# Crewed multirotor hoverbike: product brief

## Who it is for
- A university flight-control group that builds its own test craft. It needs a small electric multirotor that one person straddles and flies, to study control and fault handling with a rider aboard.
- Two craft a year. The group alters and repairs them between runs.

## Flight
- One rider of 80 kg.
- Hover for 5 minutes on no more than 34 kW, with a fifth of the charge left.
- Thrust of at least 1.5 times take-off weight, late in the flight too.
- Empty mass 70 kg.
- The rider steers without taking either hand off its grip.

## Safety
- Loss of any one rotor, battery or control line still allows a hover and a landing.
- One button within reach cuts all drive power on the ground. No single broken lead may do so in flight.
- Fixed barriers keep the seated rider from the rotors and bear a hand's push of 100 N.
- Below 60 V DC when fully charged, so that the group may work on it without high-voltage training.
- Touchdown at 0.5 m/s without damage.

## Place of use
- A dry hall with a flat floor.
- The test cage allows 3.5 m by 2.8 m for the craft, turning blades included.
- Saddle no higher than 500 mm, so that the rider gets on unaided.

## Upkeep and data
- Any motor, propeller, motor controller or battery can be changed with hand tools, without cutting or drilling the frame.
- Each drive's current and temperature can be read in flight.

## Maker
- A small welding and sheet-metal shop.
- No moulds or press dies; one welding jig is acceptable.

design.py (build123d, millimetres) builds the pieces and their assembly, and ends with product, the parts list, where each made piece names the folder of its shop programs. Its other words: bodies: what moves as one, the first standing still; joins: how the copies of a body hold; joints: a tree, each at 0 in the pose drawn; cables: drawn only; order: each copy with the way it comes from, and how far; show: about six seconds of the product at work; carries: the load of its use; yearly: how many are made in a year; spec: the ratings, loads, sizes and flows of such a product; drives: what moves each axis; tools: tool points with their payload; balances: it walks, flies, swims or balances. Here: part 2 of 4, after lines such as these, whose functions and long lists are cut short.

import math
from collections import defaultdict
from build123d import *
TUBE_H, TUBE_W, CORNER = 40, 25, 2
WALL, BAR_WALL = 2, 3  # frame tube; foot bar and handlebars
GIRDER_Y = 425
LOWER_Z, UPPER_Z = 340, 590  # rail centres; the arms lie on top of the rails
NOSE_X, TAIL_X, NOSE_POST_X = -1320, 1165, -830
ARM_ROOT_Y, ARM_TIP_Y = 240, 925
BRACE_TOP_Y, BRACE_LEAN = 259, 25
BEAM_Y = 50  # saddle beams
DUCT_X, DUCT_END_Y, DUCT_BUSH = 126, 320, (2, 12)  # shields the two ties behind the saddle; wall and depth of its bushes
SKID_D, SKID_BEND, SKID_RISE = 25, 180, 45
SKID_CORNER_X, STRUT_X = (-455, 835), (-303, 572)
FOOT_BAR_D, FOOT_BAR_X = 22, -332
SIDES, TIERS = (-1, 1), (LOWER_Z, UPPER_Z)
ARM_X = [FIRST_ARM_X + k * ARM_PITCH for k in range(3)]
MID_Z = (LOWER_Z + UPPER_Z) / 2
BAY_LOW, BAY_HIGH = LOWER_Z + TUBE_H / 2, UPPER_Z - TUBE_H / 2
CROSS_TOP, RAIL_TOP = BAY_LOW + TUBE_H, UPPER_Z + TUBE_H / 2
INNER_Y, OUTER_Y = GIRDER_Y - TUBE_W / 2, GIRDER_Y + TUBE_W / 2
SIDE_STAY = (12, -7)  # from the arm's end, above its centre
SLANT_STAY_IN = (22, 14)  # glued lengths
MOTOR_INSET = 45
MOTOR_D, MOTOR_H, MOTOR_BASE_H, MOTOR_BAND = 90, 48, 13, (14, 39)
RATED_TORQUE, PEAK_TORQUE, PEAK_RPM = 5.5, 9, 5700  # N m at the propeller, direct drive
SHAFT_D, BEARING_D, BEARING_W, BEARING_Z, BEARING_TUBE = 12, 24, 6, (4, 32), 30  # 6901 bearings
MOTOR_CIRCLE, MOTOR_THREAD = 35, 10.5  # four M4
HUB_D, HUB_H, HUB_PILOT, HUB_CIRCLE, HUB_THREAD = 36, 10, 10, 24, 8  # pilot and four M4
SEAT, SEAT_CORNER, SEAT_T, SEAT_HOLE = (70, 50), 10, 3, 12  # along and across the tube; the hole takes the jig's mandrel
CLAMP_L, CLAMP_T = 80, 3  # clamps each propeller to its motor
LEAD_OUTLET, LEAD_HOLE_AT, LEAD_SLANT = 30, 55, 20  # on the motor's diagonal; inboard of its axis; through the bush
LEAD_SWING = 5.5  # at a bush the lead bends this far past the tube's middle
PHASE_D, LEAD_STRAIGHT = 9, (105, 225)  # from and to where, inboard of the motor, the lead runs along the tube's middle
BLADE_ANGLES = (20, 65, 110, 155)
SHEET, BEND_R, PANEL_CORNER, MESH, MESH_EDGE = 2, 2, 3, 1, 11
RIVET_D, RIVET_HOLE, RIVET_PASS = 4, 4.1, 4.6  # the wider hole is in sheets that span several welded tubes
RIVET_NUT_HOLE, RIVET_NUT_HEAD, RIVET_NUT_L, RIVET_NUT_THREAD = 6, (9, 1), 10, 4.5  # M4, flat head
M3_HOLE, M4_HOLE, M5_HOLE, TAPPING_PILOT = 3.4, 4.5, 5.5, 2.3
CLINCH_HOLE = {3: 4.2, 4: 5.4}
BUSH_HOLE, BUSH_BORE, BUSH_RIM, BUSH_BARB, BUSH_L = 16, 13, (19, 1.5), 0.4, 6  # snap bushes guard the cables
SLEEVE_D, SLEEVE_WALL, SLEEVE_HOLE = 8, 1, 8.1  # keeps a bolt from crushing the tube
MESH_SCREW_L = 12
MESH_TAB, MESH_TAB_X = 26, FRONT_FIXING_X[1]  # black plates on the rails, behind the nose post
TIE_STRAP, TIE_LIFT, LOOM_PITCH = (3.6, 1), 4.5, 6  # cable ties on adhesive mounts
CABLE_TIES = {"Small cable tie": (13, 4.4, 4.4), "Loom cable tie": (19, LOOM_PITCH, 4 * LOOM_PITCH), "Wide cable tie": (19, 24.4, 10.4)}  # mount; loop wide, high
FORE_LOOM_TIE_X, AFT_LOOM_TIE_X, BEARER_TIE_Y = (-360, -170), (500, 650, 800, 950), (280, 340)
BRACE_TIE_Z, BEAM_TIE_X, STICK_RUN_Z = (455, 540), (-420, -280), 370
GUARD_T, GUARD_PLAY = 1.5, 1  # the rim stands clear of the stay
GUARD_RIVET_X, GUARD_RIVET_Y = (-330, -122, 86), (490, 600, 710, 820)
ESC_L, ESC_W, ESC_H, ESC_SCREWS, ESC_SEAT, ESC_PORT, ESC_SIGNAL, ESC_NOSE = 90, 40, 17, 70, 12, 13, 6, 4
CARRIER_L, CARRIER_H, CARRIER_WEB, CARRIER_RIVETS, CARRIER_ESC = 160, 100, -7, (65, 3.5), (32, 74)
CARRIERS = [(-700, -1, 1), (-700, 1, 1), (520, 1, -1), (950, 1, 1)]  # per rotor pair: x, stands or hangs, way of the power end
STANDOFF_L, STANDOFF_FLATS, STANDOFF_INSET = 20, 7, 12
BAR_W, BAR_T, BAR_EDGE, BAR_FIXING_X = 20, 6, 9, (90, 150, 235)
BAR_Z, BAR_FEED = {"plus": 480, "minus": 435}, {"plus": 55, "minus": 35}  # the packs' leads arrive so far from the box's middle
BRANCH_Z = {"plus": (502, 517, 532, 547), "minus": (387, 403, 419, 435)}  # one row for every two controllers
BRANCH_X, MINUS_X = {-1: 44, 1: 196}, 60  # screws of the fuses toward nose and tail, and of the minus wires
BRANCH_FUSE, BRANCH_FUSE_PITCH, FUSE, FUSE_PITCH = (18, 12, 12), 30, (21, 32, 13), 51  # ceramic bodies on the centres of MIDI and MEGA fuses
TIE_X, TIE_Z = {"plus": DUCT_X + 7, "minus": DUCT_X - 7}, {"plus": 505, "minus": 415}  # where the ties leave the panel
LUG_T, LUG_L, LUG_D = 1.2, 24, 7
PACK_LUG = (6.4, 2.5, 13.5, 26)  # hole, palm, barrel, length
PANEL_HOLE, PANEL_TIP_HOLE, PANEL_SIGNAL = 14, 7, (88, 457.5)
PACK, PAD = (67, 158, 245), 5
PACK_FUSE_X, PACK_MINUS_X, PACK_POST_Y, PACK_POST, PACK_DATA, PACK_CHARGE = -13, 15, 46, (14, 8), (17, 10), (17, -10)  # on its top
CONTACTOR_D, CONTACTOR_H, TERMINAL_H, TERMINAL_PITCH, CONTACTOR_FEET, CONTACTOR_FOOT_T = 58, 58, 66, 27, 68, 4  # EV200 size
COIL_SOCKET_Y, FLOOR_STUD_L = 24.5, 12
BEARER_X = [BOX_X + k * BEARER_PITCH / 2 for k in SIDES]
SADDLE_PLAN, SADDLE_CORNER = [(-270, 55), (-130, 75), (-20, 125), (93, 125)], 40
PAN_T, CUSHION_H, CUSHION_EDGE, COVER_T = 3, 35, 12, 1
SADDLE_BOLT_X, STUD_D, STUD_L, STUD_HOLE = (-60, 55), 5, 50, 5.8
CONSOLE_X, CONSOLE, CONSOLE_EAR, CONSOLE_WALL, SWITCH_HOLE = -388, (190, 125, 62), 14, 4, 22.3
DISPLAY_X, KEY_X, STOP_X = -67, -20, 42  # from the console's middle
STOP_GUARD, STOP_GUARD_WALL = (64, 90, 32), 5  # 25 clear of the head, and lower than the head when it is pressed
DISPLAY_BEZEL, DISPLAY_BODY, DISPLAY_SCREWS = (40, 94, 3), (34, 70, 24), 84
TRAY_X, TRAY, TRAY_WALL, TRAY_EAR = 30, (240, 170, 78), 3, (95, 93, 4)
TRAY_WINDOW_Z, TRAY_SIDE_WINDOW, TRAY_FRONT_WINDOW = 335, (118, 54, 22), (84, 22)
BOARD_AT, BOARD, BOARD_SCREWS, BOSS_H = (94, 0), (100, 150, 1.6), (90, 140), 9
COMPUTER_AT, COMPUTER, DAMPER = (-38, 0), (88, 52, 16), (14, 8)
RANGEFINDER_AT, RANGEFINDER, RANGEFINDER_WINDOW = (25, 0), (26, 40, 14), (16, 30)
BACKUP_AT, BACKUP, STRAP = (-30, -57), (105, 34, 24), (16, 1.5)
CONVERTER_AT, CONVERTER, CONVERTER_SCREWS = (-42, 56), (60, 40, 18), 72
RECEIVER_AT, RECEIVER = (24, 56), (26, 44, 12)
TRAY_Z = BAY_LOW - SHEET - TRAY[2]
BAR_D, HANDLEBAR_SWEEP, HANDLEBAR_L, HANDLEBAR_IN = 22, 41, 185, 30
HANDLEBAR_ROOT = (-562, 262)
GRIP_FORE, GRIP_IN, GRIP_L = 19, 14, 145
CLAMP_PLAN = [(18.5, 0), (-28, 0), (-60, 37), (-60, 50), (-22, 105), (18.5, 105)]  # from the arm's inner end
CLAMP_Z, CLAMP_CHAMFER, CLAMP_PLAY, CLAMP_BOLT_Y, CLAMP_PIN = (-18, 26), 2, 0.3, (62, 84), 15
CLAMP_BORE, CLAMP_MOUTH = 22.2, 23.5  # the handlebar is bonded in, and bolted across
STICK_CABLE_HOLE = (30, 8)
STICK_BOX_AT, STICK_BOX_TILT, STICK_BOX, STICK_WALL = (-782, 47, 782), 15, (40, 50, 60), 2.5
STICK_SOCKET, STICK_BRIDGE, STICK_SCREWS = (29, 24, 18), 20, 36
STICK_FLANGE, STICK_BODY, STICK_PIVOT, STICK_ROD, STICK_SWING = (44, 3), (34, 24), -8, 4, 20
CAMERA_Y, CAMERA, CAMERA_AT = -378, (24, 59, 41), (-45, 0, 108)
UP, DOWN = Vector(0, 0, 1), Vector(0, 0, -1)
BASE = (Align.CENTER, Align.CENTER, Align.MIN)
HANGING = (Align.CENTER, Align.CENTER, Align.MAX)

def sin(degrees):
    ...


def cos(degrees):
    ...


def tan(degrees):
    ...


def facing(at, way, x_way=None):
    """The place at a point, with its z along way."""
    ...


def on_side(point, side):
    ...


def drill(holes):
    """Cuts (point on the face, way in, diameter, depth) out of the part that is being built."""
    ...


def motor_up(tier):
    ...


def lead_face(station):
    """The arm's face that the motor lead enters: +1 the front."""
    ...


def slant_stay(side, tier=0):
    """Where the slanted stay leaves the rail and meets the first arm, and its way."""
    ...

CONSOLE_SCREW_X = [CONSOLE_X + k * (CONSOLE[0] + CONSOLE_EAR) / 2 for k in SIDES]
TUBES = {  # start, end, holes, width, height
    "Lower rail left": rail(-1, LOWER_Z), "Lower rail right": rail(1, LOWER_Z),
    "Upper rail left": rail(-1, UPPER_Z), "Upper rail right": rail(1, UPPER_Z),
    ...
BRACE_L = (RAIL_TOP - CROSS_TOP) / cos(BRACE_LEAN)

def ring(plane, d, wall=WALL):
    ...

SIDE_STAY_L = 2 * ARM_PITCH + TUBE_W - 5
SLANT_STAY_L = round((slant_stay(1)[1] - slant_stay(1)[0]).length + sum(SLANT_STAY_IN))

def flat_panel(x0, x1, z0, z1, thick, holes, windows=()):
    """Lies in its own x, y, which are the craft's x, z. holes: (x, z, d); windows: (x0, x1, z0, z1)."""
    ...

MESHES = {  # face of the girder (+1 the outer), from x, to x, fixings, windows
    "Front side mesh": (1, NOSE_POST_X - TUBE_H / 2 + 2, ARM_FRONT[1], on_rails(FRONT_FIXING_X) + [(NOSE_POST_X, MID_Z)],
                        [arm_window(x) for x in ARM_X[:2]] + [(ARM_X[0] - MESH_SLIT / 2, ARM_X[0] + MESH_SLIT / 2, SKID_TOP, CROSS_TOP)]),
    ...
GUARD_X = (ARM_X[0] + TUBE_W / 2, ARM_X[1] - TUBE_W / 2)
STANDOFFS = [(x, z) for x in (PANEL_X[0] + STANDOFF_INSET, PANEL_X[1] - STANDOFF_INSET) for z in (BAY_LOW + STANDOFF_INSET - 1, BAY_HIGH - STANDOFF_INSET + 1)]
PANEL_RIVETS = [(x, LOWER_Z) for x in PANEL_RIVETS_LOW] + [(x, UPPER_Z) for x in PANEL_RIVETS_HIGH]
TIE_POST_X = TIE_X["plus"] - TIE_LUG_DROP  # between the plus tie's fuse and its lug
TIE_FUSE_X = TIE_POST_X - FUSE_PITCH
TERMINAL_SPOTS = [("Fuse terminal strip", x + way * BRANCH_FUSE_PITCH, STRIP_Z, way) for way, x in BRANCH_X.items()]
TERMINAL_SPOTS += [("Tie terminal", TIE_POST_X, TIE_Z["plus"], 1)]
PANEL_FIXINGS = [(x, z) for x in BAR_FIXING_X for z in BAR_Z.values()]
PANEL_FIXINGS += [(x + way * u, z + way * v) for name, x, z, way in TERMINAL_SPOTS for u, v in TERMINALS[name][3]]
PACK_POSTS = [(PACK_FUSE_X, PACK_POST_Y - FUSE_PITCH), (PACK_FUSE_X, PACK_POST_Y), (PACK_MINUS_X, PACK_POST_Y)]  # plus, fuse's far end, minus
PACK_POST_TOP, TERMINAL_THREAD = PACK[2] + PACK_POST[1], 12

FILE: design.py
def make_pack():
    """Stays in its box, and is charged there through its own socket. Its fuse is bolted straight on its plus post."""
    with BuildPart() as pack:
        Box(*PACK, align=BASE)
        fillet(pack.edges(), 4)
        with BuildSketch(Plane.XY.offset(PACK[2])):
            with Locations(*PACK_POSTS):
                Circle(PACK_POST[0] / 2)
        extrude(amount=PACK_POST[1])
        with Locations(((PACK_FUSE_X + PACK_MINUS_X) / 2, PACK_POST_Y, PACK[2])):
            Box(3, 50, 22, align=BASE)  # barrier between the poles
        with Locations((*PACK_DATA, PACK[2]), (*PACK_CHARGE, PACK[2])):
            Box(18, 12, 3, align=BASE)  # keyed sockets of monitor and charger
        with BuildSketch(Plane.XZ.offset(PACK[1] / 2 - 22)):  # loop to lift it by
            with Locations((0, PACK[2] + 10)):
                RectangleRounded(56, 30, 10)
                RectangleRounded(52, 26, 8, mode=Mode.SUBTRACT)
        extrude(amount=14)
        drill([((x, y, PACK_POST_TOP), (0, 0, -1), 6, TERMINAL_THREAD) for x, y in PACK_POSTS])
    return pack.part


def make_contactor():
    """Stands on z = 0; the terminals lie along y, with the socket of coil and auxiliary contact at +y."""
    with BuildPart() as contactor:
        Cylinder(CONTACTOR_D / 2 - 2, CONTACTOR_H, align=BASE)
        with Locations((0, 0, CONTACTOR_H)):
            Cylinder(CONTACTOR_D / 2, 14, align=HANGING)
        with BuildSketch():
            SlotCenterToCenter(CONTACTOR_FEET, 12, rotation=45)
            with PolarLocations(CONTACTOR_FEET / 2, 2, 45):
                Circle(M5_HOLE / 2 + 0.15, mode=Mode.SUBTRACT)
        extrude(amount=CONTACTOR_FOOT_T)
        with GridLocations(0, TERMINAL_PITCH, 1, 2):
            Cylinder(6.5, TERMINAL_H, align=BASE)
        Box(40, 3, TERMINAL_H + 7, align=BASE)  # barrier
        with Locations((0, COIL_SOCKET_Y, CONTACTOR_H)):
            Box(12, 6, 2, align=BASE)
        drill([((0, k * TERMINAL_PITCH / 2, TERMINAL_H), (0, 0, -1), 6, TERMINAL_THREAD) for k in SIDES])
    return contactor.part


def make_fuse():
    with BuildPart() as fuse:
        Box(16, FUSE_PITCH + 16, SHEET, align=BASE)
        Box(*FUSE, align=BASE)
        with GridLocations(0, FUSE_PITCH, 1, 2):
            Hole(3.2)
    return fuse.part


# ================================================================ saddle
def saddle_outline(grow=0):
    with BuildSketch() as outline:
        Polygon(*[(x, -y) for x, y in SADDLE_PLAN], *SADDLE_PLAN[::-1], align=None)
        fillet(outline.vertices(), SADDLE_CORNER)
        if grow:
            offset(amount=grow)
    return outline.sketch


SADDLE_BOLTS = [(x, side * BEAM_Y) for x in SADDLE_BOLT_X for side in SIDES]


def make_saddle_pan():
    with BuildPart() as pan:
        extrude(saddle_outline(), amount=PAN_T)
        drill([((x, y, 0), (0, 0, 1), STUD_D, PAN_T) for x, y in SADDLE_BOLTS])
    return pan.part


def padded(grow, bottom):
    with BuildPart() as pad:
        extrude(Plane.XY.offset(bottom) * saddle_outline(grow), amount=CUSHION_H + grow - bottom)
        fillet(pad.faces().sort_by(Axis.Z)[-1].edges(), CUSHION_EDGE + grow)
    return pad.part


def make_saddle_cushion():
    return padded(0, 0)


def make_saddle_cover():
    with BuildPart() as cover:
        add(padded(COVER_T, -PAN_T))
        add(padded(0, -2 * PAN_T), mode=Mode.SUBTRACT)
    return cover.part


def make_sleeve(across, wall=SLEEVE_WALL):
    with BuildPart() as sleeve:
        with BuildSketch():
            Circle(SLEEVE_D / 2)
            Circle(SLEEVE_D / 2 - wall, mode=Mode.SUBTRACT)
        extrude(amount=-(across - WALL))
    return sleeve.part


# ================================================================ console with display, key switch and stop button
def make_console():
    long, wide, high = CONSOLE
    guard_back = long / 2 - 8
    with BuildPart() as console:
        Box(long, wide, high, align=BASE)
        fillet(console.edges().group_by(Axis.Z)[1:][0] + console.edges().group_by(Axis.Z)[-1], 8)
        offset(amount=-CONSOLE_WALL, openings=console.faces().sort_by(Axis.Z)[0])
        with BuildSketch():
            RectangleRounded(long + 2 * CONSOLE_EAR, wide, 5)
            RectangleRounded(long - 2 * CONSOLE_WALL, wide - 2 * CONSOLE_WALL, 8 - CONSOLE_WALL, mode=Mode.SUBTRACT)
        extrude(amount=CONSOLE_WALL)
        with BuildSketch(Plane.XY.offset(high)):  # keeps the rider's knees off the stop button, and leaves it free for his palm
            with Locations((guard_back - STOP_GUARD[0], 0)):
                RectangleRounded(2 * STOP_GUARD[0], STOP_GUARD[1], 16)
                RectangleRounded(2 * (STOP_GUARD[0] - STOP_GUARD_WALL), STOP_GUARD[1] - 2 * STOP_GUARD_WALL, 16 - STOP_GUARD_WALL, mode=Mode.SUBTRACT)
            split(bisect_by=Plane.YZ.offset(guard_back - STOP_GUARD[0]))
        extrude(amount=STOP_GUARD[2])
        fillet(console.edges().filter_by(Axis.Y).group_by(Axis.Z)[-1].group_by(Axis.X)[0], 20)
        with Locations((DISPLAY_X, 0, high)):
            with GridLocations(0, DISPLAY_SCREWS, 1, 2):
                Cylinder(4, 2 * CONSOLE_WALL, align=HANGING)
            Box(DISPLAY_BODY[0] + 0.6, DISPLAY_BODY[1] + 0.6, CONSOLE_WALL, align=HANGING, mode=Mode.SUBTRACT)
        drill([((x - CONSOLE_X, side * BEAM_Y, 0), (0, 0, 1), M4_HOLE, CONSOLE_WALL) for x in CONSOLE_SCREW_X for side in SIDES]
              + [((x, 0, high), (0, 0, -1), SWITCH_HOLE, CONSOLE_WALL) for x in (KEY_X, STOP_X)]
              + [((DISPLAY_X, k * DISPLAY_SCREWS / 2, high), (0, 0, -1), TAPPING_PILOT, 2 * CONSOLE_WALL) for k in SIDES])
        with Locations((KEY_X, 11.4, high)):
            Box(3.4, 3.2, CONSOLE_WALL, align=HANGING, mode=Mode.SUBTRACT)  # notch for the key switch's lug
    return console.part


def make_display():
    """Its bezel lies on z = 0."""
    with BuildPart() as display:
        with BuildSketch():
            RectangleRounded(*DISPLAY_BEZEL[:2], 4)
            with GridLocations(0, DISPLAY_SCREWS, 1, 2):
                Circle(1.6, mode=Mode.SUBTRACT)
        extrude(amount=DISPLAY_BEZEL[2])
        Box(*DISPLAY_BODY, align=HANGING)
        with BuildSketch(Plane.XY.offset(DISPLAY_BEZEL[2])):
            with Locations((0, -5)):
                Rectangle(30, 56)  # screen
            with Locations((0, 30)), GridLocations(5, 0, 4, 1):
                Circle(1.2)  # openings of the sounder
        extrude(amount=-1, mode=Mode.SUBTRACT)
    return display.part


# Both switches are 22 mm panel units; the panel's face is z = 0.
STOP_COLLAR, STOP_HEAD, STOP_RISE, STOP_TRAVEL, STOP_NUT, STOP_BARREL, STOP_BLOCK = (29.5, 11), (30, 19), 39, 5, (29, 6), 13, (10, 38)
KEY_BEZEL, KEY_FACE, KEY_TALL, KEY_OFF, KEY_BARREL = (30, 9), 19, 42, 45, 16
SWITCH_THREAD, SWITCH_NECK, STOP_DEEP, KEY_DEEP = 22, 2, 75, 45


def make_stop_body():
    with BuildPart() as body:
        Cylinder(STOP_COLLAR[0] / 2, STOP_COLLAR[1], align=BASE)
        fillet(body.edges().group_by(Axis.Z)[-1], 1.2)
        Cylinder(SWITCH_THREAD / 2, STOP_BARREL, align=HANGING)
        with Locations((0, 0, STOP_COLLAR[1])):
            Cylinder(0.41 * SWITCH_THREAD + 0.15, 2 * STOP_TRAVEL + 2, mode=Mode.SUBTRACT)  # the head's stem slides here
    return body.part


def make_stop_head():
    d, high = STOP_HEAD
    with BuildPart() as head:
        with Locations((0, 0, STOP_RISE)):
            Cylinder(d / 2, high, align=HANGING)
        fillet(head.edges().group_by(Axis.Z)[-1], high / 2)
        fillet(head.edges().group_by(Axis.Z)[0], 1.5)
        with Locations((0, 0, STOP_COLLAR[1] - 0.8)):
            Cylinder(0.41 * SWITCH_THREAD, STOP_RISE - STOP_COLLAR[1] - 2, align=BASE)
        with BuildSketch(Plane.XY.offset(STOP_RISE)):  # arrows that show the way to turn
            for a in (0, 120, 240):
                SlotArc(CenterArc((0, 0), 0.19 * d, a, 60), 0.035 * d)
                with Locations(Location((0.19 * d * cos(a), 0.19 * d * sin(a), 0), (0, 0, a + 30))):
                    RegularPolygon(0.07 * d, 3)
        extrude(amount=-0.7, mode=Mode.SUBTRACT)
    return head.part


def ring_nut(d, high, grip_at, grip):
    with BuildPart() as nut:
        with BuildSketch(Plane.XY.offset(-SWITCH_NECK)):
            Circle(d / 2)
            with PolarLocations(grip_at, 12):
                Circle(grip, mode=Mode.SUBTRACT)
            Circle(SWITCH_THREAD / 2, mode=Mode.SUBTRACT)
        extrude(amount=-high)
    return nut.part


def make_stop_nut():
    return ring_nut(*STOP_NUT, STOP_NUT[0] / 2, 0.05 * STOP_NUT[0])


def make_stop_contacts():
    """Four blocks in two tiers, one for each contactor."""
    wide, long = STOP_BLOCK
    tier = (STOP_DEEP - STOP_BARREL - 6) / 2
    with BuildPart() as contacts:
        with Locations((0, 0, -STOP_BARREL)):
            Box(STOP_COLLAR[0], STOP_COLLAR[0], 6, align=HANGING)  # coupling on the barrel's end
        fillet(contacts.edges().filter_by(Axis.Z), 2)
        with Locations((0, 0, -STOP_DEEP)):
            with GridLocations(wide, 0, 2, 1):
                Box(wide - 0.3, long, 2 * tier, align=BASE)
            with GridLocations(wide, long, 2, 2), Locations((0, 0, 8), (0, 0, tier + 8)):
                Box(4.5, 12, 4.5, mode=Mode.SUBTRACT)  # wire entries
            with GridLocations(wide, long - 10, 2, 2):
                Cylinder(3.25, 6, mode=Mode.SUBTRACT)
                with Locations((0, 0, 2.2)):
                    Cylinder(2.75, 2.4)  # terminal screws
                with Locations((0, 0, 1)):
                    Box(5.5, 1, 1.6, mode=Mode.SUBTRACT)
    return contacts.part


def make_key_body():
    with BuildPart() as body:
        Cylinder(KEY_BEZEL[0] / 2, KEY_BEZEL[1], align=BASE)
        chamfer(body.edges().group_by(Axis.Z)[-1], 1.5)
        Cylinder(SWITCH_THREAD / 2, KEY_BARREL, align=HANGING)
        with Locations((0, 11.5, 0)):
            Box(3, 2.4, 1.6, align=HANGING)  # lug
        with Locations((0, 0, 2)):
            Cylinder(KEY_FACE / 2 + 0.15, KEY_BEZEL[1] - 2, align=BASE, mode=Mode.SUBTRACT)
        with Locations((0, 0, -2)):
            Cylinder(8, KEY_BARREL - 2, align=HANGING, mode=Mode.SUBTRACT)
    return body.part


def make_key():
    with BuildPart() as lock:
        with Locations((0, 0, 2)):
            Cylinder(KEY_FACE / 2, KEY_BEZEL[1] - 0.5, align=BASE)
        chamfer(lock.edges().group_by(Axis.Z)[-1], 0.6)
        with Locations((0, 0, KEY_BEZEL[1])):
            Box(2, 8, KEY_TALL - KEY_BEZEL[1] - 12, align=BASE)
        with BuildSketch(Plane.YZ):
            with Locations((0, KEY_TALL - 10)):
                RectangleRounded(24, 20, 7)
            with Locations((0, KEY_TALL - 5)):
                Circle(2.5, mode=Mode.SUBTRACT)
        extrude(amount=1, both=True)
    return lock.part.rotate(Axis.Z, KEY_OFF)


def make_key_nut():
    return ring_nut(28.6, 5, 14.6, 1.2)


def make_key_contacts():
    with BuildPart() as contacts:
        with Locations((0, 0, -KEY_BARREL)):
            Box(30, 34, 4, align=HANGING)  # carrier on the barrel's end
        with Locations((0, 0, -KEY_DEEP)):
            Box(9.8, 40, KEY_DEEP - KEY_BARREL - 4, align=BASE)
            with GridLocations(0, 30, 1, 2):
                Cylinder(3.3, 8, mode=Mode.SUBTRACT)
                with Locations((0, 0, 3)):
                    Cylinder(2.9, 2)  # terminal screws
                with Locations((0, 0, 2)):
                    Box(5, 0.8, 1.2, mode=Mode.SUBTRACT)
            with GridLocations(0, 40, 1, 2), Locations((0, 0, 8)):
                Box(5, 8, 4, mode=Mode.SUBTRACT)  # wire entries
    return contacts.part


# ================================================================ avionics, under the saddle; tray and lid share the craft's x, y
TRAY_SCREWS = [(TRAY_X + k * TRAY_EAR[0], side * TRAY_EAR[1]) for k in SIDES for side in SIDES]
BOARD_HOLES = [(k * BOARD_SCREWS[0] / 2, row * BOARD_SCREWS[1] / 2) for k in SIDES for row in (-1, 0, 1)]
BOSSES = [(BOARD_AT[0] + x, BOARD_AT[1] + y) for x, y in BOARD_HOLES] + [(CONVERTER_AT[0] + k * CONVERTER_SCREWS / 2, CONVERTER_AT[1]) for k in SIDES]


def make_tray_lid():
    half = TRAY_EAR[1] + 9
    holes = [(*at, M5_HOLE) for at in SADDLE_BOLTS] + [(*at, CLINCH_HOLE[4]) for at in TRAY_SCREWS]
    return flat_panel(TRAY_X - TRAY[0] / 2, TRAY_X + TRAY[0] / 2, -half, half, SHEET, holes)


def make_tray():
    long, wide, high = TRAY
    window_z = TRAY_WINDOW_Z - TRAY_Z
    with BuildPart() as tray:
        with BuildSketch():
            with Locations((TRAY_X, 0)):
                RectangleRounded(long, wide, 8)
        extrude(amount=high)
        with BuildSketch(Plane.XY.offset(high)):
            with Locations(*[(TRAY_X + k * TRAY_EAR[0], 0) for k in SIDES]):
                RectangleRounded(24, 2 * TRAY_EAR[1] + 16, 6)
            with Locations(*TRAY_SCREWS):
                Circle(M4_HOLE / 2, mode=Mode.SUBTRACT)
        extrude(amount=-TRAY_EAR[2])
        with BuildSketch(Plane.XY.offset(TRAY_WALL)):
            with Locations((TRAY_X, 0)):
                RectangleRounded(long - 2 * TRAY_WALL, wide - 2 * TRAY_WALL, 8 - TRAY_WALL)
        extrude(amount=high, mode=Mode.SUBTRACT)
        with BuildSketch(Plane.XY.offset(TRAY_WALL)):
            with Locations(*BOSSES):
                Circle(3.6)
                Circle(TAPPING_PILOT / 2, mode=Mode.SUBTRACT)
            with Locations(*[(BACKUP_AT[0] + k * (BACKUP[0] / 2 + 1.8), BACKUP_AT[1]) for k in SIDES]):
                Rectangle(3, 24)  # fences of the backup battery
        extrude(amount=BOSS_H)
        with BuildSketch(Plane.XY):  # slots for its strap, and the rangefinder's window
            with Locations(BACKUP_AT), GridLocations(0, BACKUP[1] + STRAP[1] + 1, 1, 2):
                Rectangle(STRAP[0] + 2, STRAP[1] + 1)
            with Locations(RANGEFINDER_AT):
                RectangleRounded(*RANGEFINDER_WINDOW, 4)
        extrude(amount=TRAY_WALL, mode=Mode.SUBTRACT)
        with BuildSketch(Plane.XZ):  # cable windows
            with Locations((TRAY_SIDE_WINDOW[0] - 4, window_z)):
                RectangleRounded(*TRAY_SIDE_WINDOW[1:], 6)
        extrude(amount=wide / 2, both=True, mode=Mode.SUBTRACT)
        with BuildSketch(Plane.YZ.offset(TRAY_X - long / 2)):
            with Locations((0, window_z)):
                RectangleRounded(*TRAY_FRONT_WINDOW, 6)
        extrude(amount=TRAY_WALL, mode=Mode.SUBTRACT)
    return tray.part


def make_interlock_board():
    return flat_panel(-BOARD[0] / 2, BOARD[0] / 2, -BOARD[1] / 2, BOARD[1] / 2, BOARD[2], [(*at, 3.2) for at in BOARD_HOLES])


def module(size, sockets=()):
    with BuildPart() as case:
        Box(*size, align=BASE)
        fillet(case.edges().filter_by(Axis.Z), 3)
        with Locations(*[(x, y, size[2]) for x, y in sockets]):
            Box(9, 6, 2, align=BASE)
    return case.part


# Each of the four controller buses has two sockets, one toward each girder.
COMPUTER_SOCKETS = {("logic", 0): (33, -6), ("logic", 1): (33, 6), "signals": (21, 0), "rangefinder": (9, 0), "receiver": (-22, 19), "display": (-33, 0),
                    **{("stick", s): (-33, s * 19) for s in SIDES}, **{("packs", s): (-11, s * 19) for s in SIDES},
                    **{("bus", k, s): (33 - 11 * k, s * 19) for k in range(4) for s in SIDES}}


def make_flight_computer():
    return module(COMPUTER, COMPUTER_SOCKETS.values())


def make_backup_battery():
    return module(BACKUP, [(45, 0)])


def make_receiver():
    return module(RECEIVER, [(0, -10)])


def make_rangefinder():
    """Looks down through the tray's floor."""
    with BuildPart() as rangefinder:
        add(module(RANGEFINDER, [(0, -12)]))
        with GridLocations(0, 14, 1, 2):
            Cylinder(5, TRAY_WALL - 0.5, align=HANGING)  # lenses
    return rangefinder.part


def make_converter():
    with BuildPart() as converter:
        add(module(CONVERTER, [(-20, 0), (20, 0)]))
        Box(CONVERTER_SCREWS + 9, 20, SHEET, align=BASE)
        with GridLocations(CONVERTER_SCREWS, 0, 2, 1):
            Hole(M3_HOLE / 2)
    return converter.part


def make_damper():
    with BuildPart() as damper:
        Box(DAMPER[0], DAMPER[0], DAMPER[1], align=BASE)
    return damper.part


def make_strap():
    with BuildPart() as strap:
        with BuildSketch(Plane.YZ):
            with Locations((0, (BACKUP[2] - TRAY_WALL) / 2)):
                RectangleRounded(BACKUP[1] + 2 * STRAP[1], BACKUP[2] + TRAY_WALL + 2 * STRAP[1], STRAP[1])
                Rectangle(BACKUP[1], BACKUP[2] + TRAY_WALL, mode=Mode.SUBTRACT)
        extrude(amount=STRAP[0] / 2, both=True)
    return strap.part


# ================================================================ handlebars; points are those of the right side
ARM_Z = UPPER_Z + TUBE_H
HANDLEBAR_WAY = Vector(-cos(HANDLEBAR_SWEEP), -sin(HANDLEBAR_SWEEP), 0)
GRIP_WAY = Vector(-tan(GRIP_FORE), -tan(GRIP_IN), 1).normalized()
ROOT = Vector(*HANDLEBAR_ROOT, ARM_Z)
ELBOW = ROOT + HANDLEBAR_WAY * HANDLEBAR_L
HANDLEBAR_TUBE_L = HANDLEBAR_L + HANDLEBAR_IN - 1
GRIP_TOP = ELBOW + GRIP_WAY * GRIP_L
MITRE = HANDLEBAR_WAY.get_angle(GRIP_WAY) / 2
CLAMP_ORIGIN = Vector(ARM_X[0], ARM_ROOT_Y, ARM_Z)
CLAMP_PIN_AT = ROOT - HANDLEBAR_WAY * CLAMP_PIN
GRIP_SCREW = STICK_SOCKET[1] / 2
GRIP_SCREW_WAY = Vector(1, 0, 0).project_to_plane(Plane((0, 0, 0), z_dir=GRIP_WAY)).normalized()


def elbow_place(side, way, inside):
    """Origin at the elbow, x along the tube away from it, y toward the inside of the corner."""
    x, other = on_side(way, side), on_side(inside, side)
    return facing(on_side(ELBOW, side), x.cross(other), x)


def handlebar_place(side):
    return elbow_place(side, -HANDLEBAR_WAY, GRIP_WAY)


def grip_place(side):
    return elbow_place(side, GRIP_WAY, -HANDLEBAR_WAY)


def local_holes(place, side, holes):
    plane = Plane(place)
    local = lambda point: plane.to_local_coords(on_side(point, side))
    return [(tuple(local(at)), tuple(local(at + way) - local(at)), d, depth) for at, way, d, depth in holes]


def handlebar_holes(side):
    cable = ROOT + HANDLEBAR_WAY * STICK_CABLE_HOLE[0]
    return local_holes(handlebar_place(side), side, [(CLAMP_PIN_AT + UP * BAR_D / 2, DOWN, M5_HOLE, BAR_D + 1),
                                                     (cable + DOWN * BAR_D / 2, UP, STICK_CABLE_HOLE[1], BAR_D / 4)])


def grip_holes(side):
    return local_holes(grip_place(side), side, [(GRIP_TOP - GRIP_WAY * GRIP_SCREW + GRIP_SCREW_WAY * BAR_D / 2, -GRIP_SCREW_WAY, TAPPING_PILOT, BAR_WALL + 1)])


def mitred_tube(length, holes):
    with BuildPart() as tube:
        extrude(ring(Plane.YZ.offset(-BAR_D), BAR_D, BAR_WALL), amount=length + BAR_D)
        split(bisect_by=Plane((0, 0, 0), z_dir=(cos(MITRE), -sin(MITRE), 0)))
        drill(holes)
    return tube.part


def make_handlebar(side):
    return mitred_tube(HANDLEBAR_TUBE_L, handlebar_holes(side))


def make_grip(side):
    return mitred_tube(GRIP_L, grip_holes(side))


def clamp_holes(side):
    """The socket of the handlebar, its cross bolt, and two M5 bolts through the arm."""
    cheek, high = CLAMP_PLAN[0][0], CLAMP_Z[1] - CLAMP_Z[0]
    holes = [(ROOT - CLAMP_ORIGIN + HANDLEBAR_WAY * 0.1, -HANDLEBAR_WAY, CLAMP_BORE, HANDLEBAR_IN),
             (CLAMP_PIN_AT - CLAMP_ORIGIN + UP * CLAMP_Z[1], DOWN, M5_HOLE, high)]
    holes += [((cheek, y, 0), (-1, 0, 0), M5_HOLE, cheek - TUBE_W / 2 + 1) for y in CLAMP_BOLT_Y]
    holes += [((-TUBE_W / 2, y, 0), (-1, 0, 0), 5, 14) for y in CLAMP_BOLT_Y]
    return [(tuple(on_side(at, side)), tuple(on_side(way, side)), d, depth) for at, way, d, depth in holes]


def clamp_outline(side):
    with BuildSketch() as plan:
        Polygon(*[(x, side * y) for x, y in CLAMP_PLAN[::-side]], align=None)
        fillet(plan.vertices(), 3)
    return plan.sketch


def make_handlebar_clamp(side):
    with BuildPart() as clamp:
        extrude(Plane.XY.offset(CLAMP_Z[0]) * clamp_outline(side), amount=CLAMP_Z[1] - CLAMP_Z[0], dir=UP)
        chamfer(clamp.faces().sort_by(Axis.Z)[-1].edges(), CLAMP_CHAMFER)
        with Locations((CLAMP_PLAY / 2, 0, 0)):
            Box(TUBE_W + CLAMP_PLAY, 300, TUBE_H, mode=Mode.SUBTRACT)
        drill(clamp_holes(side))
        with Locations(facing(*clamp_holes(side)[0][:2])):
            Cone(CLAMP_MOUTH / 2, CLAMP_MOUTH / 2 - 1, 1, align=BASE, mode=Mode.SUBTRACT)
    return clamp.part


def stick_box_place(side):
    return Location(on_side(STICK_BOX_AT, side), (0, -STICK_BOX_TILT, 0))


SOCKET_TURN = GRIP_TOP + GRIP_WAY * 6  # where the stick's cable turns toward the box
BOX_INLET = (stick_box_place(1) * Pos(-STICK_BOX[0] / 2 + 12, STICK_BOX[1] / 2 - 8, -10)).position


def make_stick_box(side):
    """Holds a thumb stick on its rear face; a bridge joins it to a socket on top of the grip."""
    box = Plane(stick_box_place(1))
    top, turn, inlet = (box.to_local_coords(p) for p in (GRIP_TOP, SOCKET_TURN, BOX_INLET))
    grip, screw = (box.to_local_coords(GRIP_TOP + way) - top for way in (GRIP_WAY, GRIP_SCREW_WAY))
    socket_d, deep, cap = STICK_SOCKET
    with BuildPart() as housing:
        Box(*STICK_BOX)
        fillet(housing.edges(), 3)
        with Locations(facing(top - grip * deep, grip)):
            Cylinder(socket_d / 2, deep + cap, align=BASE)
        with Locations(facing(turn, inlet - turn)):
            Cylinder(STICK_BRIDGE / 2, (inlet - turn).length, align=BASE)
        with Locations((-4, 0, 0)):
            Box(STICK_BOX[0] - 2 * STICK_WALL - 8, STICK_BOX[1] - 2 * STICK_WALL, STICK_BOX[2] - 2 * STICK_WALL, mode=Mode.SUBTRACT)
        drill([(tuple(top - grip * deep), tuple(grip), BAR_D + 0.2, deep), (tuple(top), tuple(grip), BAR_D - 2 * BAR_WALL, cap - 5),
               (tuple(turn), tuple(inlet - turn), 10, (inlet - turn).length),
               (tuple(top - grip * GRIP_SCREW + screw * socket_d / 2), tuple(-screw), 3.2, 5),
               ((STICK_BOX[0] / 2, 0, 0), (-1, 0, 0), STICK_BODY[0] + 0.6, 12)]
              + [((STICK_BOX[0] / 2, y * STICK_SCREWS / 2, z * STICK_SCREWS / 2), (-1, 0, 0), TAPPING_PILOT, 12) for y in SIDES for z in SIDES])
        if side < 0:
            mirror(about=Plane.XZ, mode=Mode.REPLACE)
    return housing.part


def make_stick_base():
    """Its flange lies on z = 0. The square gate stops the lever."""
    gate = (STICK_FLANGE[1] - STICK_PIVOT) * tan(STICK_SWING) + STICK_ROD / 2 / cos(STICK_SWING)
    with BuildPart() as base:
        with BuildSketch():
            RectangleRounded(STICK_FLANGE[0], STICK_FLANGE[0], 4)
            Rectangle(2 * gate, 2 * gate, mode=Mode.SUBTRACT)
            with GridLocations(STICK_SCREWS, STICK_SCREWS, 2, 2):
                Circle(1.6, mode=Mode.SUBTRACT)
        extrude(amount=STICK_FLANGE[1])
        Cylinder(STICK_BODY[0] / 2, STICK_BODY[1], align=HANGING)
        Cylinder(13, 18, align=HANGING, mode=Mode.SUBTRACT)
        drill([((-15, 0, STICK_PIVOT), (1, 0, 0), 3.1, 30)])
    return base.part


def make_stick_yoke():
    with BuildPart() as yoke:
        with Locations((0, 0, STICK_PIVOT)):
            Cylinder(11, 6)
            Cylinder(1.5, 29.8, rotation=(0, 90, 0))
            Cylinder(6.1, 6, mode=Mode.SUBTRACT)
            Cylinder(1.55, 20, rotation=(90, 0, 0), mode=Mode.SUBTRACT)
    return yoke.part


def make_stick_lever():
    with BuildPart() as lever:
        with Locations((0, 0, STICK_PIVOT)):
            Sphere(5.5)
            Cylinder(1.5, 19.8, rotation=(90, 0, 0))
            Cylinder(STICK_ROD / 2, 24, align=BASE)
        with Locations((0, 0, STICK_PIVOT + 22)):
            Cylinder(5, 12, align=BASE)
        chamfer(lever.edges().group_by(Axis.Z)[-1], 1.5)
    return lever.part


# ================================================================ action camera; origin in the middle of the arm that it grips
def make_camera_mount():
    foot = Vector(CAMERA_AT) - UP * CAMERA[2] / 2
    knuckles = [(0, 36), (-22, 56), (foot.X + 6, foot.Z - 9)]
    with BuildPart() as mount:
        with BuildSketch(Plane.XZ):
            with Locations((0, 5)):
                RectangleRounded(TUBE_W + 20, TUBE_H + 6, 5)
            Rectangle(TUBE_W, TUBE_H, mode=Mode.SUBTRACT)
        extrude(amount=17, both=True)
        with BuildSketch(Plane.XZ):
            with BuildLine():
                Polyline((0, 26), *knuckles)
            trace(line_width=14)
            with Locations(*knuckles):
                Circle(8.5)
            with Locations((foot.X, foot.Z)):
                Rectangle(CAMERA[0], 5, align=(Align.CENTER, Align.MAX))
        extrude(amount=8, both=True)
        for x, z in knuckles:  # thumb screws
            with Locations(facing((x, -8, z), (0, -1, 0))):
                Cylinder(4, 20, align=BASE)
                with Locations((0, 0, 20)):
                    Cylinder(9, 9, align=BASE)
        with Locations((16, 0, 28)):  # lever of the clamp
            Cylinder(4, 30, align=BASE)
            with Locations((0, 0, 30)):
                Box(12, 20, 34, align=BASE)
    return mount.part


def make_camera():
    with BuildPart() as camera:
        Box(*CAMERA)
        fillet(camera.edges(), 4)
        with Locations(facing((-CAMERA[0] / 2, -13, 6), (-1, 0, 0))):
            Cylinder(11, 7, align=BASE)  # lens
    return camera.part

# ================================================================ standard parts
def make_screw(d, length, head_d, head_h, key, dome=False):
    with BuildPart() as screw:
        Cylinder(head_d / 2, head_h, align=BASE)
        chamfer(screw.edges().group_by(Axis.Z)[-1], head_h * (0.7 if dome else 0.1))
        Cylinder(d / 2, length, align=HANGING)
        with BuildSketch(Plane.XY.offset(head_h)):
            RegularPolygon(key / 2, 6, major_radius=False)
        extrude(amount=-head_h / 2, mode=Mode.SUBTRACT)
    return screw.part


def make_cap_screw(d, length):
    return make_screw(d, length, *{3: (5.5, 3, 2.5), 4: (7, 4, 3), 5: (8.5, 5, 4), 6: (10, 6, 5)}[d])


def make_button_screw(d, length):
    return make_screw(d, length, 1.9 * d, 0.55 * d, {4: 2.5, 5: 3, 6: 4}[d], dome=True)


def make_tapping_screw():
    return make_screw(2.9, 9.5, 5.5, 2.4, 1.6, dome=True)


def make_mesh_screw():
    with BuildPart() as screw:
        add(Pos(0, 0, 0.6) * make_button_screw(4, MESH_SCREW_L + 0.6))
        Cylinder(4.7, 0.6, align=BASE)
    return screw.part


def make_nut():
    with BuildPart() as nut:
        with BuildSketch():
            RegularPolygon(4, 6, major_radius=False)
        extrude(amount=4.7)
        Hole(2.5)
    return nut.part


def make_stud(length):
    """Self-clinching; its head lies flush with the sheet, z = 0."""
    with BuildPart() as stud:
        Cylinder(STUD_D / 2, length, align=BASE)
        chamfer(stud.edges().group_by(Axis.Z)[-1], 0.6)
    return stud.part


def make_rivet_nut():
    """Drawn before its neck is folded to a collar behind the wall, and without its knurl."""
    with BuildPart() as nut:
        Cylinder(RIVET_NUT_HEAD[0] / 2, RIVET_NUT_HEAD[1], align=BASE)
        Cylinder(RIVET_NUT_HOLE / 2 - 0.05, RIVET_NUT_L, align=HANGING)
        chamfer(nut.edges().group_by(Axis.Z)[0], 0.4)
        with Locations((0, 0, RIVET_NUT_HEAD[1])):
            CounterBoreHole(2, 2.35, RIVET_NUT_HEAD[1] + RIVET_NUT_L - RIVET_NUT_THREAD)
    return nut.part


def make_clinch_nut(d):
    with BuildPart() as nut:
        Cylinder(*{3: (3.15, 1.5), 4: (3.95, 2)}[d], align=BASE)
        Cylinder(CLINCH_HOLE[d] / 2, 0.9, align=HANGING)
        Hole(d / 2)
    return nut.part


def make_rivet(head, grip):
    """A blind rivet as set."""
    r = RIVET_D / 2
    with BuildPart() as rivet:
        with BuildSketch(Plane.XZ):
            Polygon((0, 0.5), (1.2, 0.5), (1.2, 1.7), (head / 3, 1.4), (head / 2, 0.6), (head / 2, 0), (r, 0), (r, -grip), (r + 0.9, -grip - 0.1),
                    (r + 0.9, -grip - 2), (r, -grip - RIVET_D), (0, -grip - RIVET_D), align=None)
        revolve(axis=Axis.Z)
    return rivet.part


def make_snap_bush():
    bore, waist, rim = BUSH_BORE / 2, BUSH_HOLE / 2 - 0.05, BUSH_RIM[0] / 2
    with BuildPart() as bush:
        with BuildSketch(Plane.XZ):
            Polygon((bore, 0.5), (bore + 0.8, BUSH_RIM[1]), (rim - 0.5, BUSH_RIM[1]), (rim, 1), (rim, 0), (waist, 0), (waist, -WALL - 0.1),
                    (BUSH_HOLE / 2 + BUSH_BARB, -WALL - 0.1), (waist - 0.4, -BUSH_L), (bore, -BUSH_L), align=None)
        revolve(axis=Axis.Z)
        with PolarLocations(0, 2, angular_range=180):
            Box(2 * rim, 1.5, BUSH_L, align=HANGING, mode=Mode.SUBTRACT)  # slits that let the barbs give
    return bush.part


def make_shoulder_bush():
    with BuildPart() as bush:
        Cylinder(STICK_CABLE_HOLE[1] / 2 + 1.5, 1, align=BASE)
        Cylinder(STICK_CABLE_HOLE[1] / 2 - 0.05, BAR_WALL + 1, align=HANGING)
        Hole(2.5)
    return bush.part


def make_cable_tie(name):
    """Drawn closed on its adhesive mount, whose back is z = 0; the cables run along x."""
    mount, wide, high = CABLE_TIES[name]
    band, thick = TIE_STRAP
    with BuildPart() as tie:
        Box(mount, mount, 1.5, align=BASE)
        fillet(tie.edges().filter_by(Axis.Z), 2)
        Box(band + 3, 7, TIE_LIFT - thick / 2, align=BASE)
        with BuildSketch(Plane.YZ):
            with Locations((0, TIE_LIFT + high / 2)):
                RectangleRounded(wide + 2 * thick, high + 2 * thick, 2 + thick)
                RectangleRounded(wide, high, 2, mode=Mode.SUBTRACT)
        extrude(amount=band / 2, both=True)
    return tie.part


# ================================================================ where the copies go, what joins them, and in which order
PLACES, JOINS, BODIES, JOINTS, DRIVES = defaultdict(list), [], {"frame": []}, [], []


def place(piece, *spots):
    """Adds copies of a piece and gives their names."""
    first = len(PLACES[piece]) + 1
    PLACES[piece] += spots
    return [f"{piece}-{first + k}" for k in range(len(spots))]


def spot(copy):
    piece, _, number = copy.rpartition("-")
    return PLACES[piece][int(number) - 1]


def join(how, copies, *others):
    JOINS.extend([copy, other, how] for copy in copies for other in others)


def put(copies, way, travel):
    return [{"put": copies, "from": [round(v, 4) for v in way], "travel": travel}]


def put_along(copies, *moves):
    return [{"put": copies, "path": [list(move) for move in moves]}]


def drive_in(copies, travel=20):
    """Steps for screws, rivets and plugs: each comes from its own +z."""
    ways = defaultdict(list)
    for copy in copies:
        ways[tuple(round(v, 4) + 0 for v in spot(copy).z_axis.direction)].append(copy)
    return [step for way, group in ways.items() for step in put(group, way, travel)]


def group(name, steps):
    return [{"group": name, "steps": steps}]


def flat_place(y, side, thick):
    """For a flat piece in the craft's x, z that lies from y outboard."""
    return facing((0, side * y + (thick if side > 0 else 0), 0), (0, -1, 0), (1, 0, 0))


def bushes(copy, *spots):
    """Cable bushes that snap into holes of a copy."""
    rings = place("Cable bush", *spots)
    join("snap", rings, copy)
    return rings


def lined(tube):
    holes = TUBES[tube.rpartition("-")[0]][2]
    return bushes(tube, *[spot(tube) * facing(at, -Vector(way)) for at, way, d, _ in holes if d == BUSH_HOLE])


def rivet_nuts(tube):
    holes = TUBES[tube.rpartition("-")[0]][2]
    nuts = place("Rivet nut", *[spot(tube) * facing(at, -Vector(way)) for at, way, d, _ in holes if d == RIVET_NUT_HOLE])
    join("crimp", nuts, tube)  # each is pulled until its neck folds behind the wall
    return nuts


def cable_ties(kind, tube, *spots):
    ties = place(f"{kind} cable tie", *spots)
    join("glue", ties, tube)
    return ties


HAND = {-1: "left", 1: "right"}
STATION = ("Front", "Middle", "Rear")
TIER = {LOWER_Z: "Lower", UPPER_Z: "Upper"}
ACROSS = Rot(0, 0, 90)
FORE, AFT = Vector(-1, 0, 0), Vector(1, 0, 0)


def outward(side):
    return Vector(0, side, 0)


def upright(x, side, z):
    return facing((x, side * GIRDER_Y, z), (-side, 0, 0), UP)


# ---------------------------------------------------------------- the frame, TIG welded in a jig from the skids up
skids = place("Skid", *[Pos(0, side * GIRDER_Y, SKID_D / 2) for side in SIDES])
foot_bar = place("Foot bar", Pos(FOOT_BAR_X, 0, SKID_D / 2) * ACROSS * Rot(90, 0, 0))
rails = {(side, tier): place(f"{TIER[tier]} rail {HAND[side]}", Pos(0, side * GIRDER_Y, tier))[0] for side in SIDES for tier in TIERS}
crosses = [place(f"{name} cross tube", Pos(x, 0, LOWER_Z + TUBE_H) * ACROSS)[0] for name, x in zip(STATION, ARM_X)]
arms = {(k, side): place(f"{STATION[k]} arm {HAND[side]}", Pos(x, 0, ARM_Z) * ACROSS)[0] for k, x in enumerate(ARM_X) for side in SIDES}
bearers = place("Bearer", *[Pos(x, 0, BAY_LOW - TUBE_W / 2) * ACROSS for x in BEARER_X])
beams = place("Saddle beam", *[Pos(0, side * BEAM_Y, LOWER_Z + TUBE_H) for side in SIDES])
DUCT_Z = CROSS_TOP + TUBE_W / 2
duct = place("Tie duct", Pos(DUCT_X, 0, DUCT_Z) * ACROSS * Rot(90, 0, 0))
nose_tie = place("Nose tie", Pos(NOSE_POST_X - (TUBE_H - TUBE_W) / 2, 0, MID_Z) * ACROSS)
struts, posts, braces = [], [], []
for side, skid in zip(SIDES, skids):
    lower, upper = rails[side, LOWER_Z], rails[side, UPPER_Z]
    legs = place("Strut", *[facing((x, side * GIRDER_Y, SKID_D / 2), AFT, UP) for x in STRUT_X])
    pillars = [place(f"{name} post", upright(x, side, z))[0]
               for name, x, z in (("Nose", NOSE_POST_X, BAY_LOW), ("Middle", ARM_X[1], CROSS_TOP), ("Tail", ARM_X[2], CROSS_TOP))]
    join("weld", legs + foot_bar + [lower], skid)
    join("weld", legs + bearers + crosses + pillars[:1], lower)
    join("weld", pillars + [arms[k, side] for k in range(3)], upper)
    join("weld", nose_tie, pillars[0])
    for k, x in enumerate(ARM_X):
        lean = Vector(0, side * sin(BRACE_LEAN), cos(BRACE_LEAN))
        braces += place("Brace", facing(Vector(x, side * BRACE_TOP_Y, RAIL_TOP) - lean * BRACE_L / 2, (-side, 0, 0), lean))
        join("weld", braces[-1:], crosses[k], arms[k, side])
        join("weld", pillars[k:k + 1] if k else [], crosses[k])
    struts, posts = struts + legs, posts + pillars
join("weld", beams, *crosses[:2], *bearers, *duct)

# ---------------------------------------------------------------- sixteen drives; pair 0 is at the nose
MOTOR = "brushless outrunner motor 8125, 160 KV, 52 V 6 kW, sensorless, with winding thermistor and leads 1 m long"
seats, motor_sleeves, drive_steps, LEAD_STARTS = [], [], [], {}
for pair, where in enumerate(("nose", "front", "middle", "rear")):
    for side in SIDES:
        for tier in TIERS:
            up, name = motor_up(tier), f"{where} {HAND[side]} {TIER[tier].lower()} rotor"
            if pair == 0:
                tube, centre, inboard, lead_side = rails[side, tier], Vector(NOSE_X + MOTOR_INSET, side * GIRDER_Y, tier), AFT, -outward(side)
            else:
                tube = crosses[pair - 1] if up > 0 else arms[pair - 1, side]
                centre = Vector(ARM_X[pair - 1], side * (ARM_TIP_Y - MOTOR_INSET), tier + TUBE_H)
                inboard, lead_side = -outward(side), FORE * lead_face(pair - 1)
            axis = UP * up
            face, foot = centre + axis * TUBE_H / 2, centre + axis * (TUBE_H / 2 + SEAT_T)
            motor = facing(foot, axis, inboard if axis.cross(inboard).dot(lead_side) > 0 else lead_side)
            hand = (-1) ** pair * side * up  # neighbours, and the two of a pair, turn opposite ways
            angle = BLADE_ANGLES[(pair + side + up) % 4] + 90 * (up > 0)
            rotor = facing(foot, axis, (cos(angle), sin(angle), 0))
            seats += place("Motor seat", facing(face, axis, inboard))
            join("weld", seats[-1:], tube)
            fixed = place("Motor base", motor) + place("Motor stator", motor) + place("Motor bearing", *[motor * Pos(0, 0, z) for z in BEARING_Z])
            bell = place("Motor bell", rotor) + place("Motor magnet ring", rotor)
            propeller = place("Propeller CCW" if hand > 0 else "Propeller CW", Pos(foot + axis * (MOTOR_H + HUB_H / 2)) * Rot(0, 0, angle))
            plate = place("Clamp plate", rotor * Pos(0, 0, MOTOR_H + HUB_H))
            hub_screws = place("Propeller screw, thread lock", *[rotor * Pos(0, 0, MOTOR_H + HUB_H + CLAMP_T) * at for at in PolarLocations(HUB_CIRCLE / 2, 4)])
            through = [facing(face + inboard * k * MOTOR_CIRCLE / 2 - axis * TUBE_H, -axis) for k in SIDES]
            motor_sleeves += place("Motor sleeve", *through)
            join("glue", motor_sleeves[-2:], tube)
            motor_screws = place("Motor bolt, thread lock", *through)
            motor_screws += place("Motor screw, thread lock", *[facing(face + lead_side * k * MOTOR_CIRCLE / 2, -axis) for k in SIDES])
            BODIES[name] = bell + propeller + plate + hub_screws
            JOINTS.append({"name": name, "type": "hinge", "on": "frame", "moves": name, "at": list(foot), "axis": [0, 0, hand]})
            DRIVES.append({"joint": name, "by": [fixed[1], bell[1]], "rated": RATED_TORQUE, "peak": PEAK_TORQUE, "speed": PEAK_RPM * 360 / 60})
            drive_steps += group(name, put(fixed + bell, axis, 60) + put(propeller, axis, 30) + put(plate, axis, 20) + drive_in(hub_screws, 30))
            drive_steps += put_along(["@" + name], axis * 5, -inboard * 500) + drive_in(motor_screws, 60)
            bush = centre + inboard * (LEAD_HOLE_AT - 1) + lead_side * (TUBE_W / 2 - WALL)
            LEAD_STARTS[pair, side, tier] = [(foot + (inboard + lead_side) * LEAD_OUTLET, -axis), (bush, inboard * sin(LEAD_SLANT) - lead_side * cos(LEAD_SLANT)),
                                             (centre + inboard * (LEAD_HOLE_AT + 23) - lead_side * LEAD_SWING, inboard)]
            LEAD_STARTS[pair, side, tier] += [(centre + inboard * along, inboard) for along in LEAD_STRAIGHT]

frame_steps = put(skids[:1], UP, 400) + put(foot_bar, outward(1), 50) + put(skids[1:], outward(1), 50) + put(struts, UP, 400)
frame_steps += put([rails[side, LOWER_Z] for side in SIDES], UP, 50) + put(bearers, UP, 60) + put(crosses, UP, 50) + put(beams, UP, 60)
frame_steps += put(duct, UP, 40)
frame_steps += put(posts, UP, 60) + put(nose_tie, FORE, 50) + put([rails[side, UPPER_Z] for side in SIDES], UP, 50) + put(braces, UP, 250)
frame_steps += put(list(arms.values()), UP, 50) + drive_in(seats, 20)

tube_bushes = [copy for tube in [*rails.values(), *crosses, *arms.values(), *posts] for copy in lined(tube)]
end_plugs = []
for (side, tier), tube in rails.items():
    end_plugs += place("End plug", facing((TAIL_X, side * GIRDER_Y, tier), AFT, UP))
    join("press", end_plugs[-1:], tube)
for (k, side), tube in arms.items():
    end_plugs += place("End plug", facing((ARM_X[k], side * ARM_ROOT_Y, ARM_Z), -outward(side), UP))
    join("press", end_plugs[-1:], tube)
tube_nuts = [copy for tube in [*rails.values(), *posts, *beams] for copy in rivet_nuts(tube)]
duct_bushes = place("Duct bush", *[facing((DUCT_X, side * DUCT_END_Y, DUCT_Z), outward(side), AFT) for side in SIDES])
join("glue", duct_bushes, *duct)
frame_steps += drive_in(tube_bushes, 10) + drive_in(end_plugs + duct_bushes) + drive_in(tube_nuts, 15) + drive_in(motor_sleeves, 45)

THIN_LIFT = TIE_LIFT + CABLE_TIES["Small cable tie"][2] / 2
BEARER_FRONT, BEARER_Z = BEARER_X[0] - TUBE_W / 2, BAY_LOW - TUBE_W / 2 - 1.5


def on_front_brace(z, lift=0):
    return ARM_X[0] - TUBE_W / 2 - lift, BRACE_TOP_Y - (RAIL_TOP - z) * tan(BRACE_LEAN), z


ties = []
for side, beam, brace in zip(SIDES, beams, braces[::3]):
    y, inner = side * GIRDER_Y, side * (BEAM_Y - TUBE_W / 2)
    for tier, z, way, xs in ((LOWER_Z, BAY_LOW, UP, FORE_LOOM_TIE_X), (UPPER_Z, BAY_HIGH, DOWN, FORE_LOOM_TIE_X + AFT_LOOM_TIE_X)):
        frame_steps += put_along(cable_ties("Loom", rails[side, tier], *[facing((x, y, z), way, AFT) for x in xs]), way * 5, outward(side) * 520)
    ties += cable_ties("Wide", bearers[0], *[facing((BEARER_FRONT, side * at, BEARER_Z), FORE, outward(1)) for at in BEARER_TIE_Y])
    for kind, x, z in zip(("Small", "Wide"), BEAM_TIE_X, (STICK_RUN_Z, LOWER_Z + TUBE_H)):
        ties += cable_ties(kind, beam, facing((x, inner, z), outward(-side), AFT))
    ties += cable_ties("Small", brace, *[facing(on_side(on_front_brace(z), side), FORE, spot(brace).x_axis.direction) for z in BRACE_TIE_Z])
frame_steps += drive_in(ties, 10)

# ---------------------------------------------------------------- inside the girders
ESC_Y, PANEL_SCREW, TERMINAL_SCREW = GIRDER_Y + CARRIER_WEB, "Panel screw, nylon patch", "Terminal screw, thread lock"
girder_steps, cover_steps, closing_steps = [], [], []


def controller_z(pair, tier):
    """The upper motor's controller is the upper one on its carrier."""
    stands = CARRIERS[pair][1]
    heights = sorted((BAY_LOW if stands > 0 else BAY_HIGH) + stands * h for h in CARRIER_ESC)
    return heights[tier == UPPER_Z]


for side in SIDES:
    out, carriers, rivets, controllers, screws = outward(side), [], [], [], []
    for pair, (x, stands, way) in enumerate(CARRIERS):
        at, name = facing((x, side * GIRDER_Y, BAY_LOW if stands > 0 else BAY_HIGH), UP * stands, (side * stands, 0, 0)), f"{HAND[side]} carrier {pair + 1}"
        carrier, nuts = place("Controller carrier", at), []
        rivets += place("Rivet", *[at * Pos(k * CARRIER_RIVETS[0], CARRIER_RIVETS[1], SHEET) for k in SIDES])
        for tier in TIERS:
            controller = facing((x, side * ESC_Y, controller_z(pair, tier)), out, (way, 0, 0))
            controllers += place("Speed controller", controller)
            nuts += place("Clinch nut M3", *[controller * facing((k * ESC_SCREWS / 2, 0, -SHEET), DOWN) for k in SIDES])
            screws += place("Controller screw, thread lock", *[controller * Pos(k * ESC_SCREWS / 2, 0, ESC_SEAT) for k in SIDES])
        join("press", nuts, *carrier)
        girder_steps += group(name, put(carrier, out, 10) + drive_in(nuts, 10))
        carriers.append("@" + name)
    girder_steps += [step for carrier in carriers for step in put([carrier], out, 40)] + drive_in(rivets) + put(controllers, out, 40) + drive_in(screws)

    panel = place("Power panel", flat_place(INNER_Y - SHEET, side, SHEET))
    inlets = bushes(*panel, facing((PANEL_SIGNAL[0], side * INNER_Y, PANEL_SIGNAL[1]), out))
    on_bar = lambda x, z, way=AFT, lift=0: facing((x, side * (INNER_Y + BAR_T + lift), z), out, way)
    bars = [place(f"{pole.title()} bus bar", Pos(0, 0, z) * flat_place(INNER_Y, side, BAR_T))[0] for pole, z in BAR_Z.items()]
    bars += [place(name, Pos(x, 0, z) * flat_place(INNER_Y, side, BAR_T) * Rot(0, 0, 90 - 90 * way))[0] for name, x, z, way in TERMINAL_SPOTS]
    fixings = place("Nylon screw", *[facing((x, side * (INNER_Y - SHEET), z), -out) for x, z in PANEL_FIXINGS])
    inlets += bushes(*panel, *[facing((TIE_X[pole], side * (INNER_Y - SHEET), TIE_Z[pole]), -out) for pole in BAR_Z])
    lowest, stacked, lug_screws = [], [], []  # what lies on the bars, and what lies on that
    for way, x in BRANCH_X.items():
        for z in BRANCH_Z["plus"]:
            lowest += place("Branch fuse", on_bar(x + way * BRANCH_FUSE_PITCH / 2, z))
            stacked += place("Ring lug", on_bar(x + way * BRANCH_FUSE_PITCH, z, AFT * way, LUG_T))
            lug_screws += place("Fuse screw, thread lock", on_bar(x, z, lift=LUG_T))
            lug_screws += place("Lug screw, thread lock", on_bar(x + way * BRANCH_FUSE_PITCH, z, lift=2 * LUG_T))
    for z in BRANCH_Z["minus"]:
        lowest += place("Ring lug", on_bar(MINUS_X, z, FORE))
        stacked += place("Ring lug", on_bar(MINUS_X, z, AFT, LUG_T))
        lug_screws += place("Lug screw, thread lock", on_bar(MINUS_X, z, lift=2 * LUG_T))
    lowest += place("Fuse", on_bar(TIE_POST_X - FUSE_PITCH / 2, TIE_Z["plus"], UP)) + place("Tie lug", on_bar(TIE_X["minus"], BAR_Z["minus"], DOWN))
    stacked += place("Tie lug", on_bar(TIE_POST_X, TIE_Z["plus"], AFT, SHEET))
    lug_screws += place("Tie screw, thread lock", on_bar(TIE_FUSE_X, TIE_Z["plus"], lift=SHEET), on_bar(TIE_X["minus"], BAR_Z["minus"], lift=PACK_LUG[1]))
    lug_screws += place(TERMINAL_SCREW, on_bar(TIE_POST_X, TIE_Z["plus"], lift=SHEET + PACK_LUG[1]))
    standoffs = place("Standoff", *[facing((x, side * INNER_Y, z), out, AFT) for x, z in STANDOFFS])
    fixings += place(PANEL_SCREW, *[facing((x, side * (INNER_Y - SHEET), z), -out) for x, z in STANDOFFS])
    cover = place("Power cover", flat_place(INNER_Y + STANDOFF_L, side, SHEET))
    cover_screws = place(PANEL_SCREW, *[facing((x, side * (INNER_Y + STANDOFF_L + SHEET), z), out) for x, z in STANDOFFS])
    rivets = place("Rivet", *[facing((x, side * (INNER_Y - SHEET), z), -out) for x, z in PANEL_RIVETS])
    name = f"{HAND[side]} power panel"
    girder_steps += group(name, put(panel, out, 20) + put(bars + standoffs, out, 30) + drive_in(fixings) + drive_in(inlets)
                          + drive_in(lowest, 30) + drive_in(stacked, 30) + drive_in(lug_screws))
    girder_steps += put_along(["@" + name], -out * 40, FORE * 10, UP * 350) + drive_in(rivets)
    cover_steps += put(cover, out, 30) + drive_in(cover_screws)

    for name, (face, _, _, spots, _) in MESHES.items():
        if face > 0:
            y = OUTER_Y + RIVET_NUT_HEAD[1]
            heads = [(x == MESH_TAB_X, facing((x, side * (y + MESH), z), out, AFT)) for x, z in spots]
            tabs = place("Mesh tab", *[at for on_tab, at in heads if on_tab])
            screws = place("Mesh screw, nylon patch", *[at for on_tab, at in heads if not on_tab])
            top_row = [screw for screw in screws if spot(screw).position.Z > BAY_HIGH]
            screws += place("Tab screw, nylon patch", *[at * Pos(0, 0, SHEET) for on_tab, at in heads if on_tab])
            cover_steps += put(place(name, flat_place(y, side, MESH)), out, 520) + drive_in(top_row)
            closing_steps += drive_in(tabs) + drive_in([screw for screw in screws if screw not in top_row])
        else:
            rivets = place("Mesh rivet", *[facing((x, side * (INNER_Y - MESH), z), -out) for x, z in spots])
            girder_steps += put_along(place(name, flat_place(INNER_Y - MESH, side, MESH)), -out * 20, UP * 350) + drive_in(rivets)

# ---------------------------------------------------------------- riveted guards; plugs and stays, bonded with epoxy
stay_steps, nose_plugs = [], defaultdict(list)
for side in SIDES:
    out = outward(side)
    guard = place(f"Rotor guard {HAND[side]}", Pos(0, 0, RAIL_TOP))
    rivets = place("Guard rivet", *[Pos(x, side * GIRDER_Y, RAIL_TOP + GUARD_T) for x in GUARD_RIVET_X],
                   *[facing((x + way * GUARD_T, side * y, ARM_Z), (way, 0, 0)) for x, way in zip(GUARD_X, (1, -1)) for y in GUARD_RIVET_Y])
    stay_steps += put(guard, UP, 60) + drive_in(rivets)
    for tier in TIERS:
        tubes = crosses if tier == LOWER_Z else [arms[k, side] for k in range(3)]
        nose = place(f"Nose plug {HAND[side]}", Pos(NOSE_X, side * GIRDER_Y, tier))
        tips = place(f"Corner plug {HAND[side]}", Pos(ARM_X[0], side * ARM_TIP_Y, tier + TUBE_H))
        tips += place("Side plug", *[Pos(x, side * ARM_TIP_Y, tier + TUBE_H) * Rot(0, 0, 90 - 90 * side) for x in ARM_X[1:]])
        start, _, way = slant_stay(side, tier)
        slant = place("Slant stay", facing(start - way * SLANT_STAY_IN[0], -way))
        long = place("Side stay", facing((ARM_X[2] + TUBE_W / 2, side * (ARM_TIP_Y - SIDE_STAY[0]), tier + TUBE_H + SIDE_STAY[1]), AFT))
        for plug, tube in zip(nose + tips, [rails[side, tier], *tubes]):
            join("glue", [plug], tube)
        join("glue", slant, *nose, tips[0])
        join("glue", long, *tips)
        nose_plugs[tier] += nose
        stay_steps += put(nose, FORE, 30) + put(tips, out, 30) + drive_in(slant, SLANT_STAY_L + 20) + drive_in(long, SIDE_STAY_L + 10)
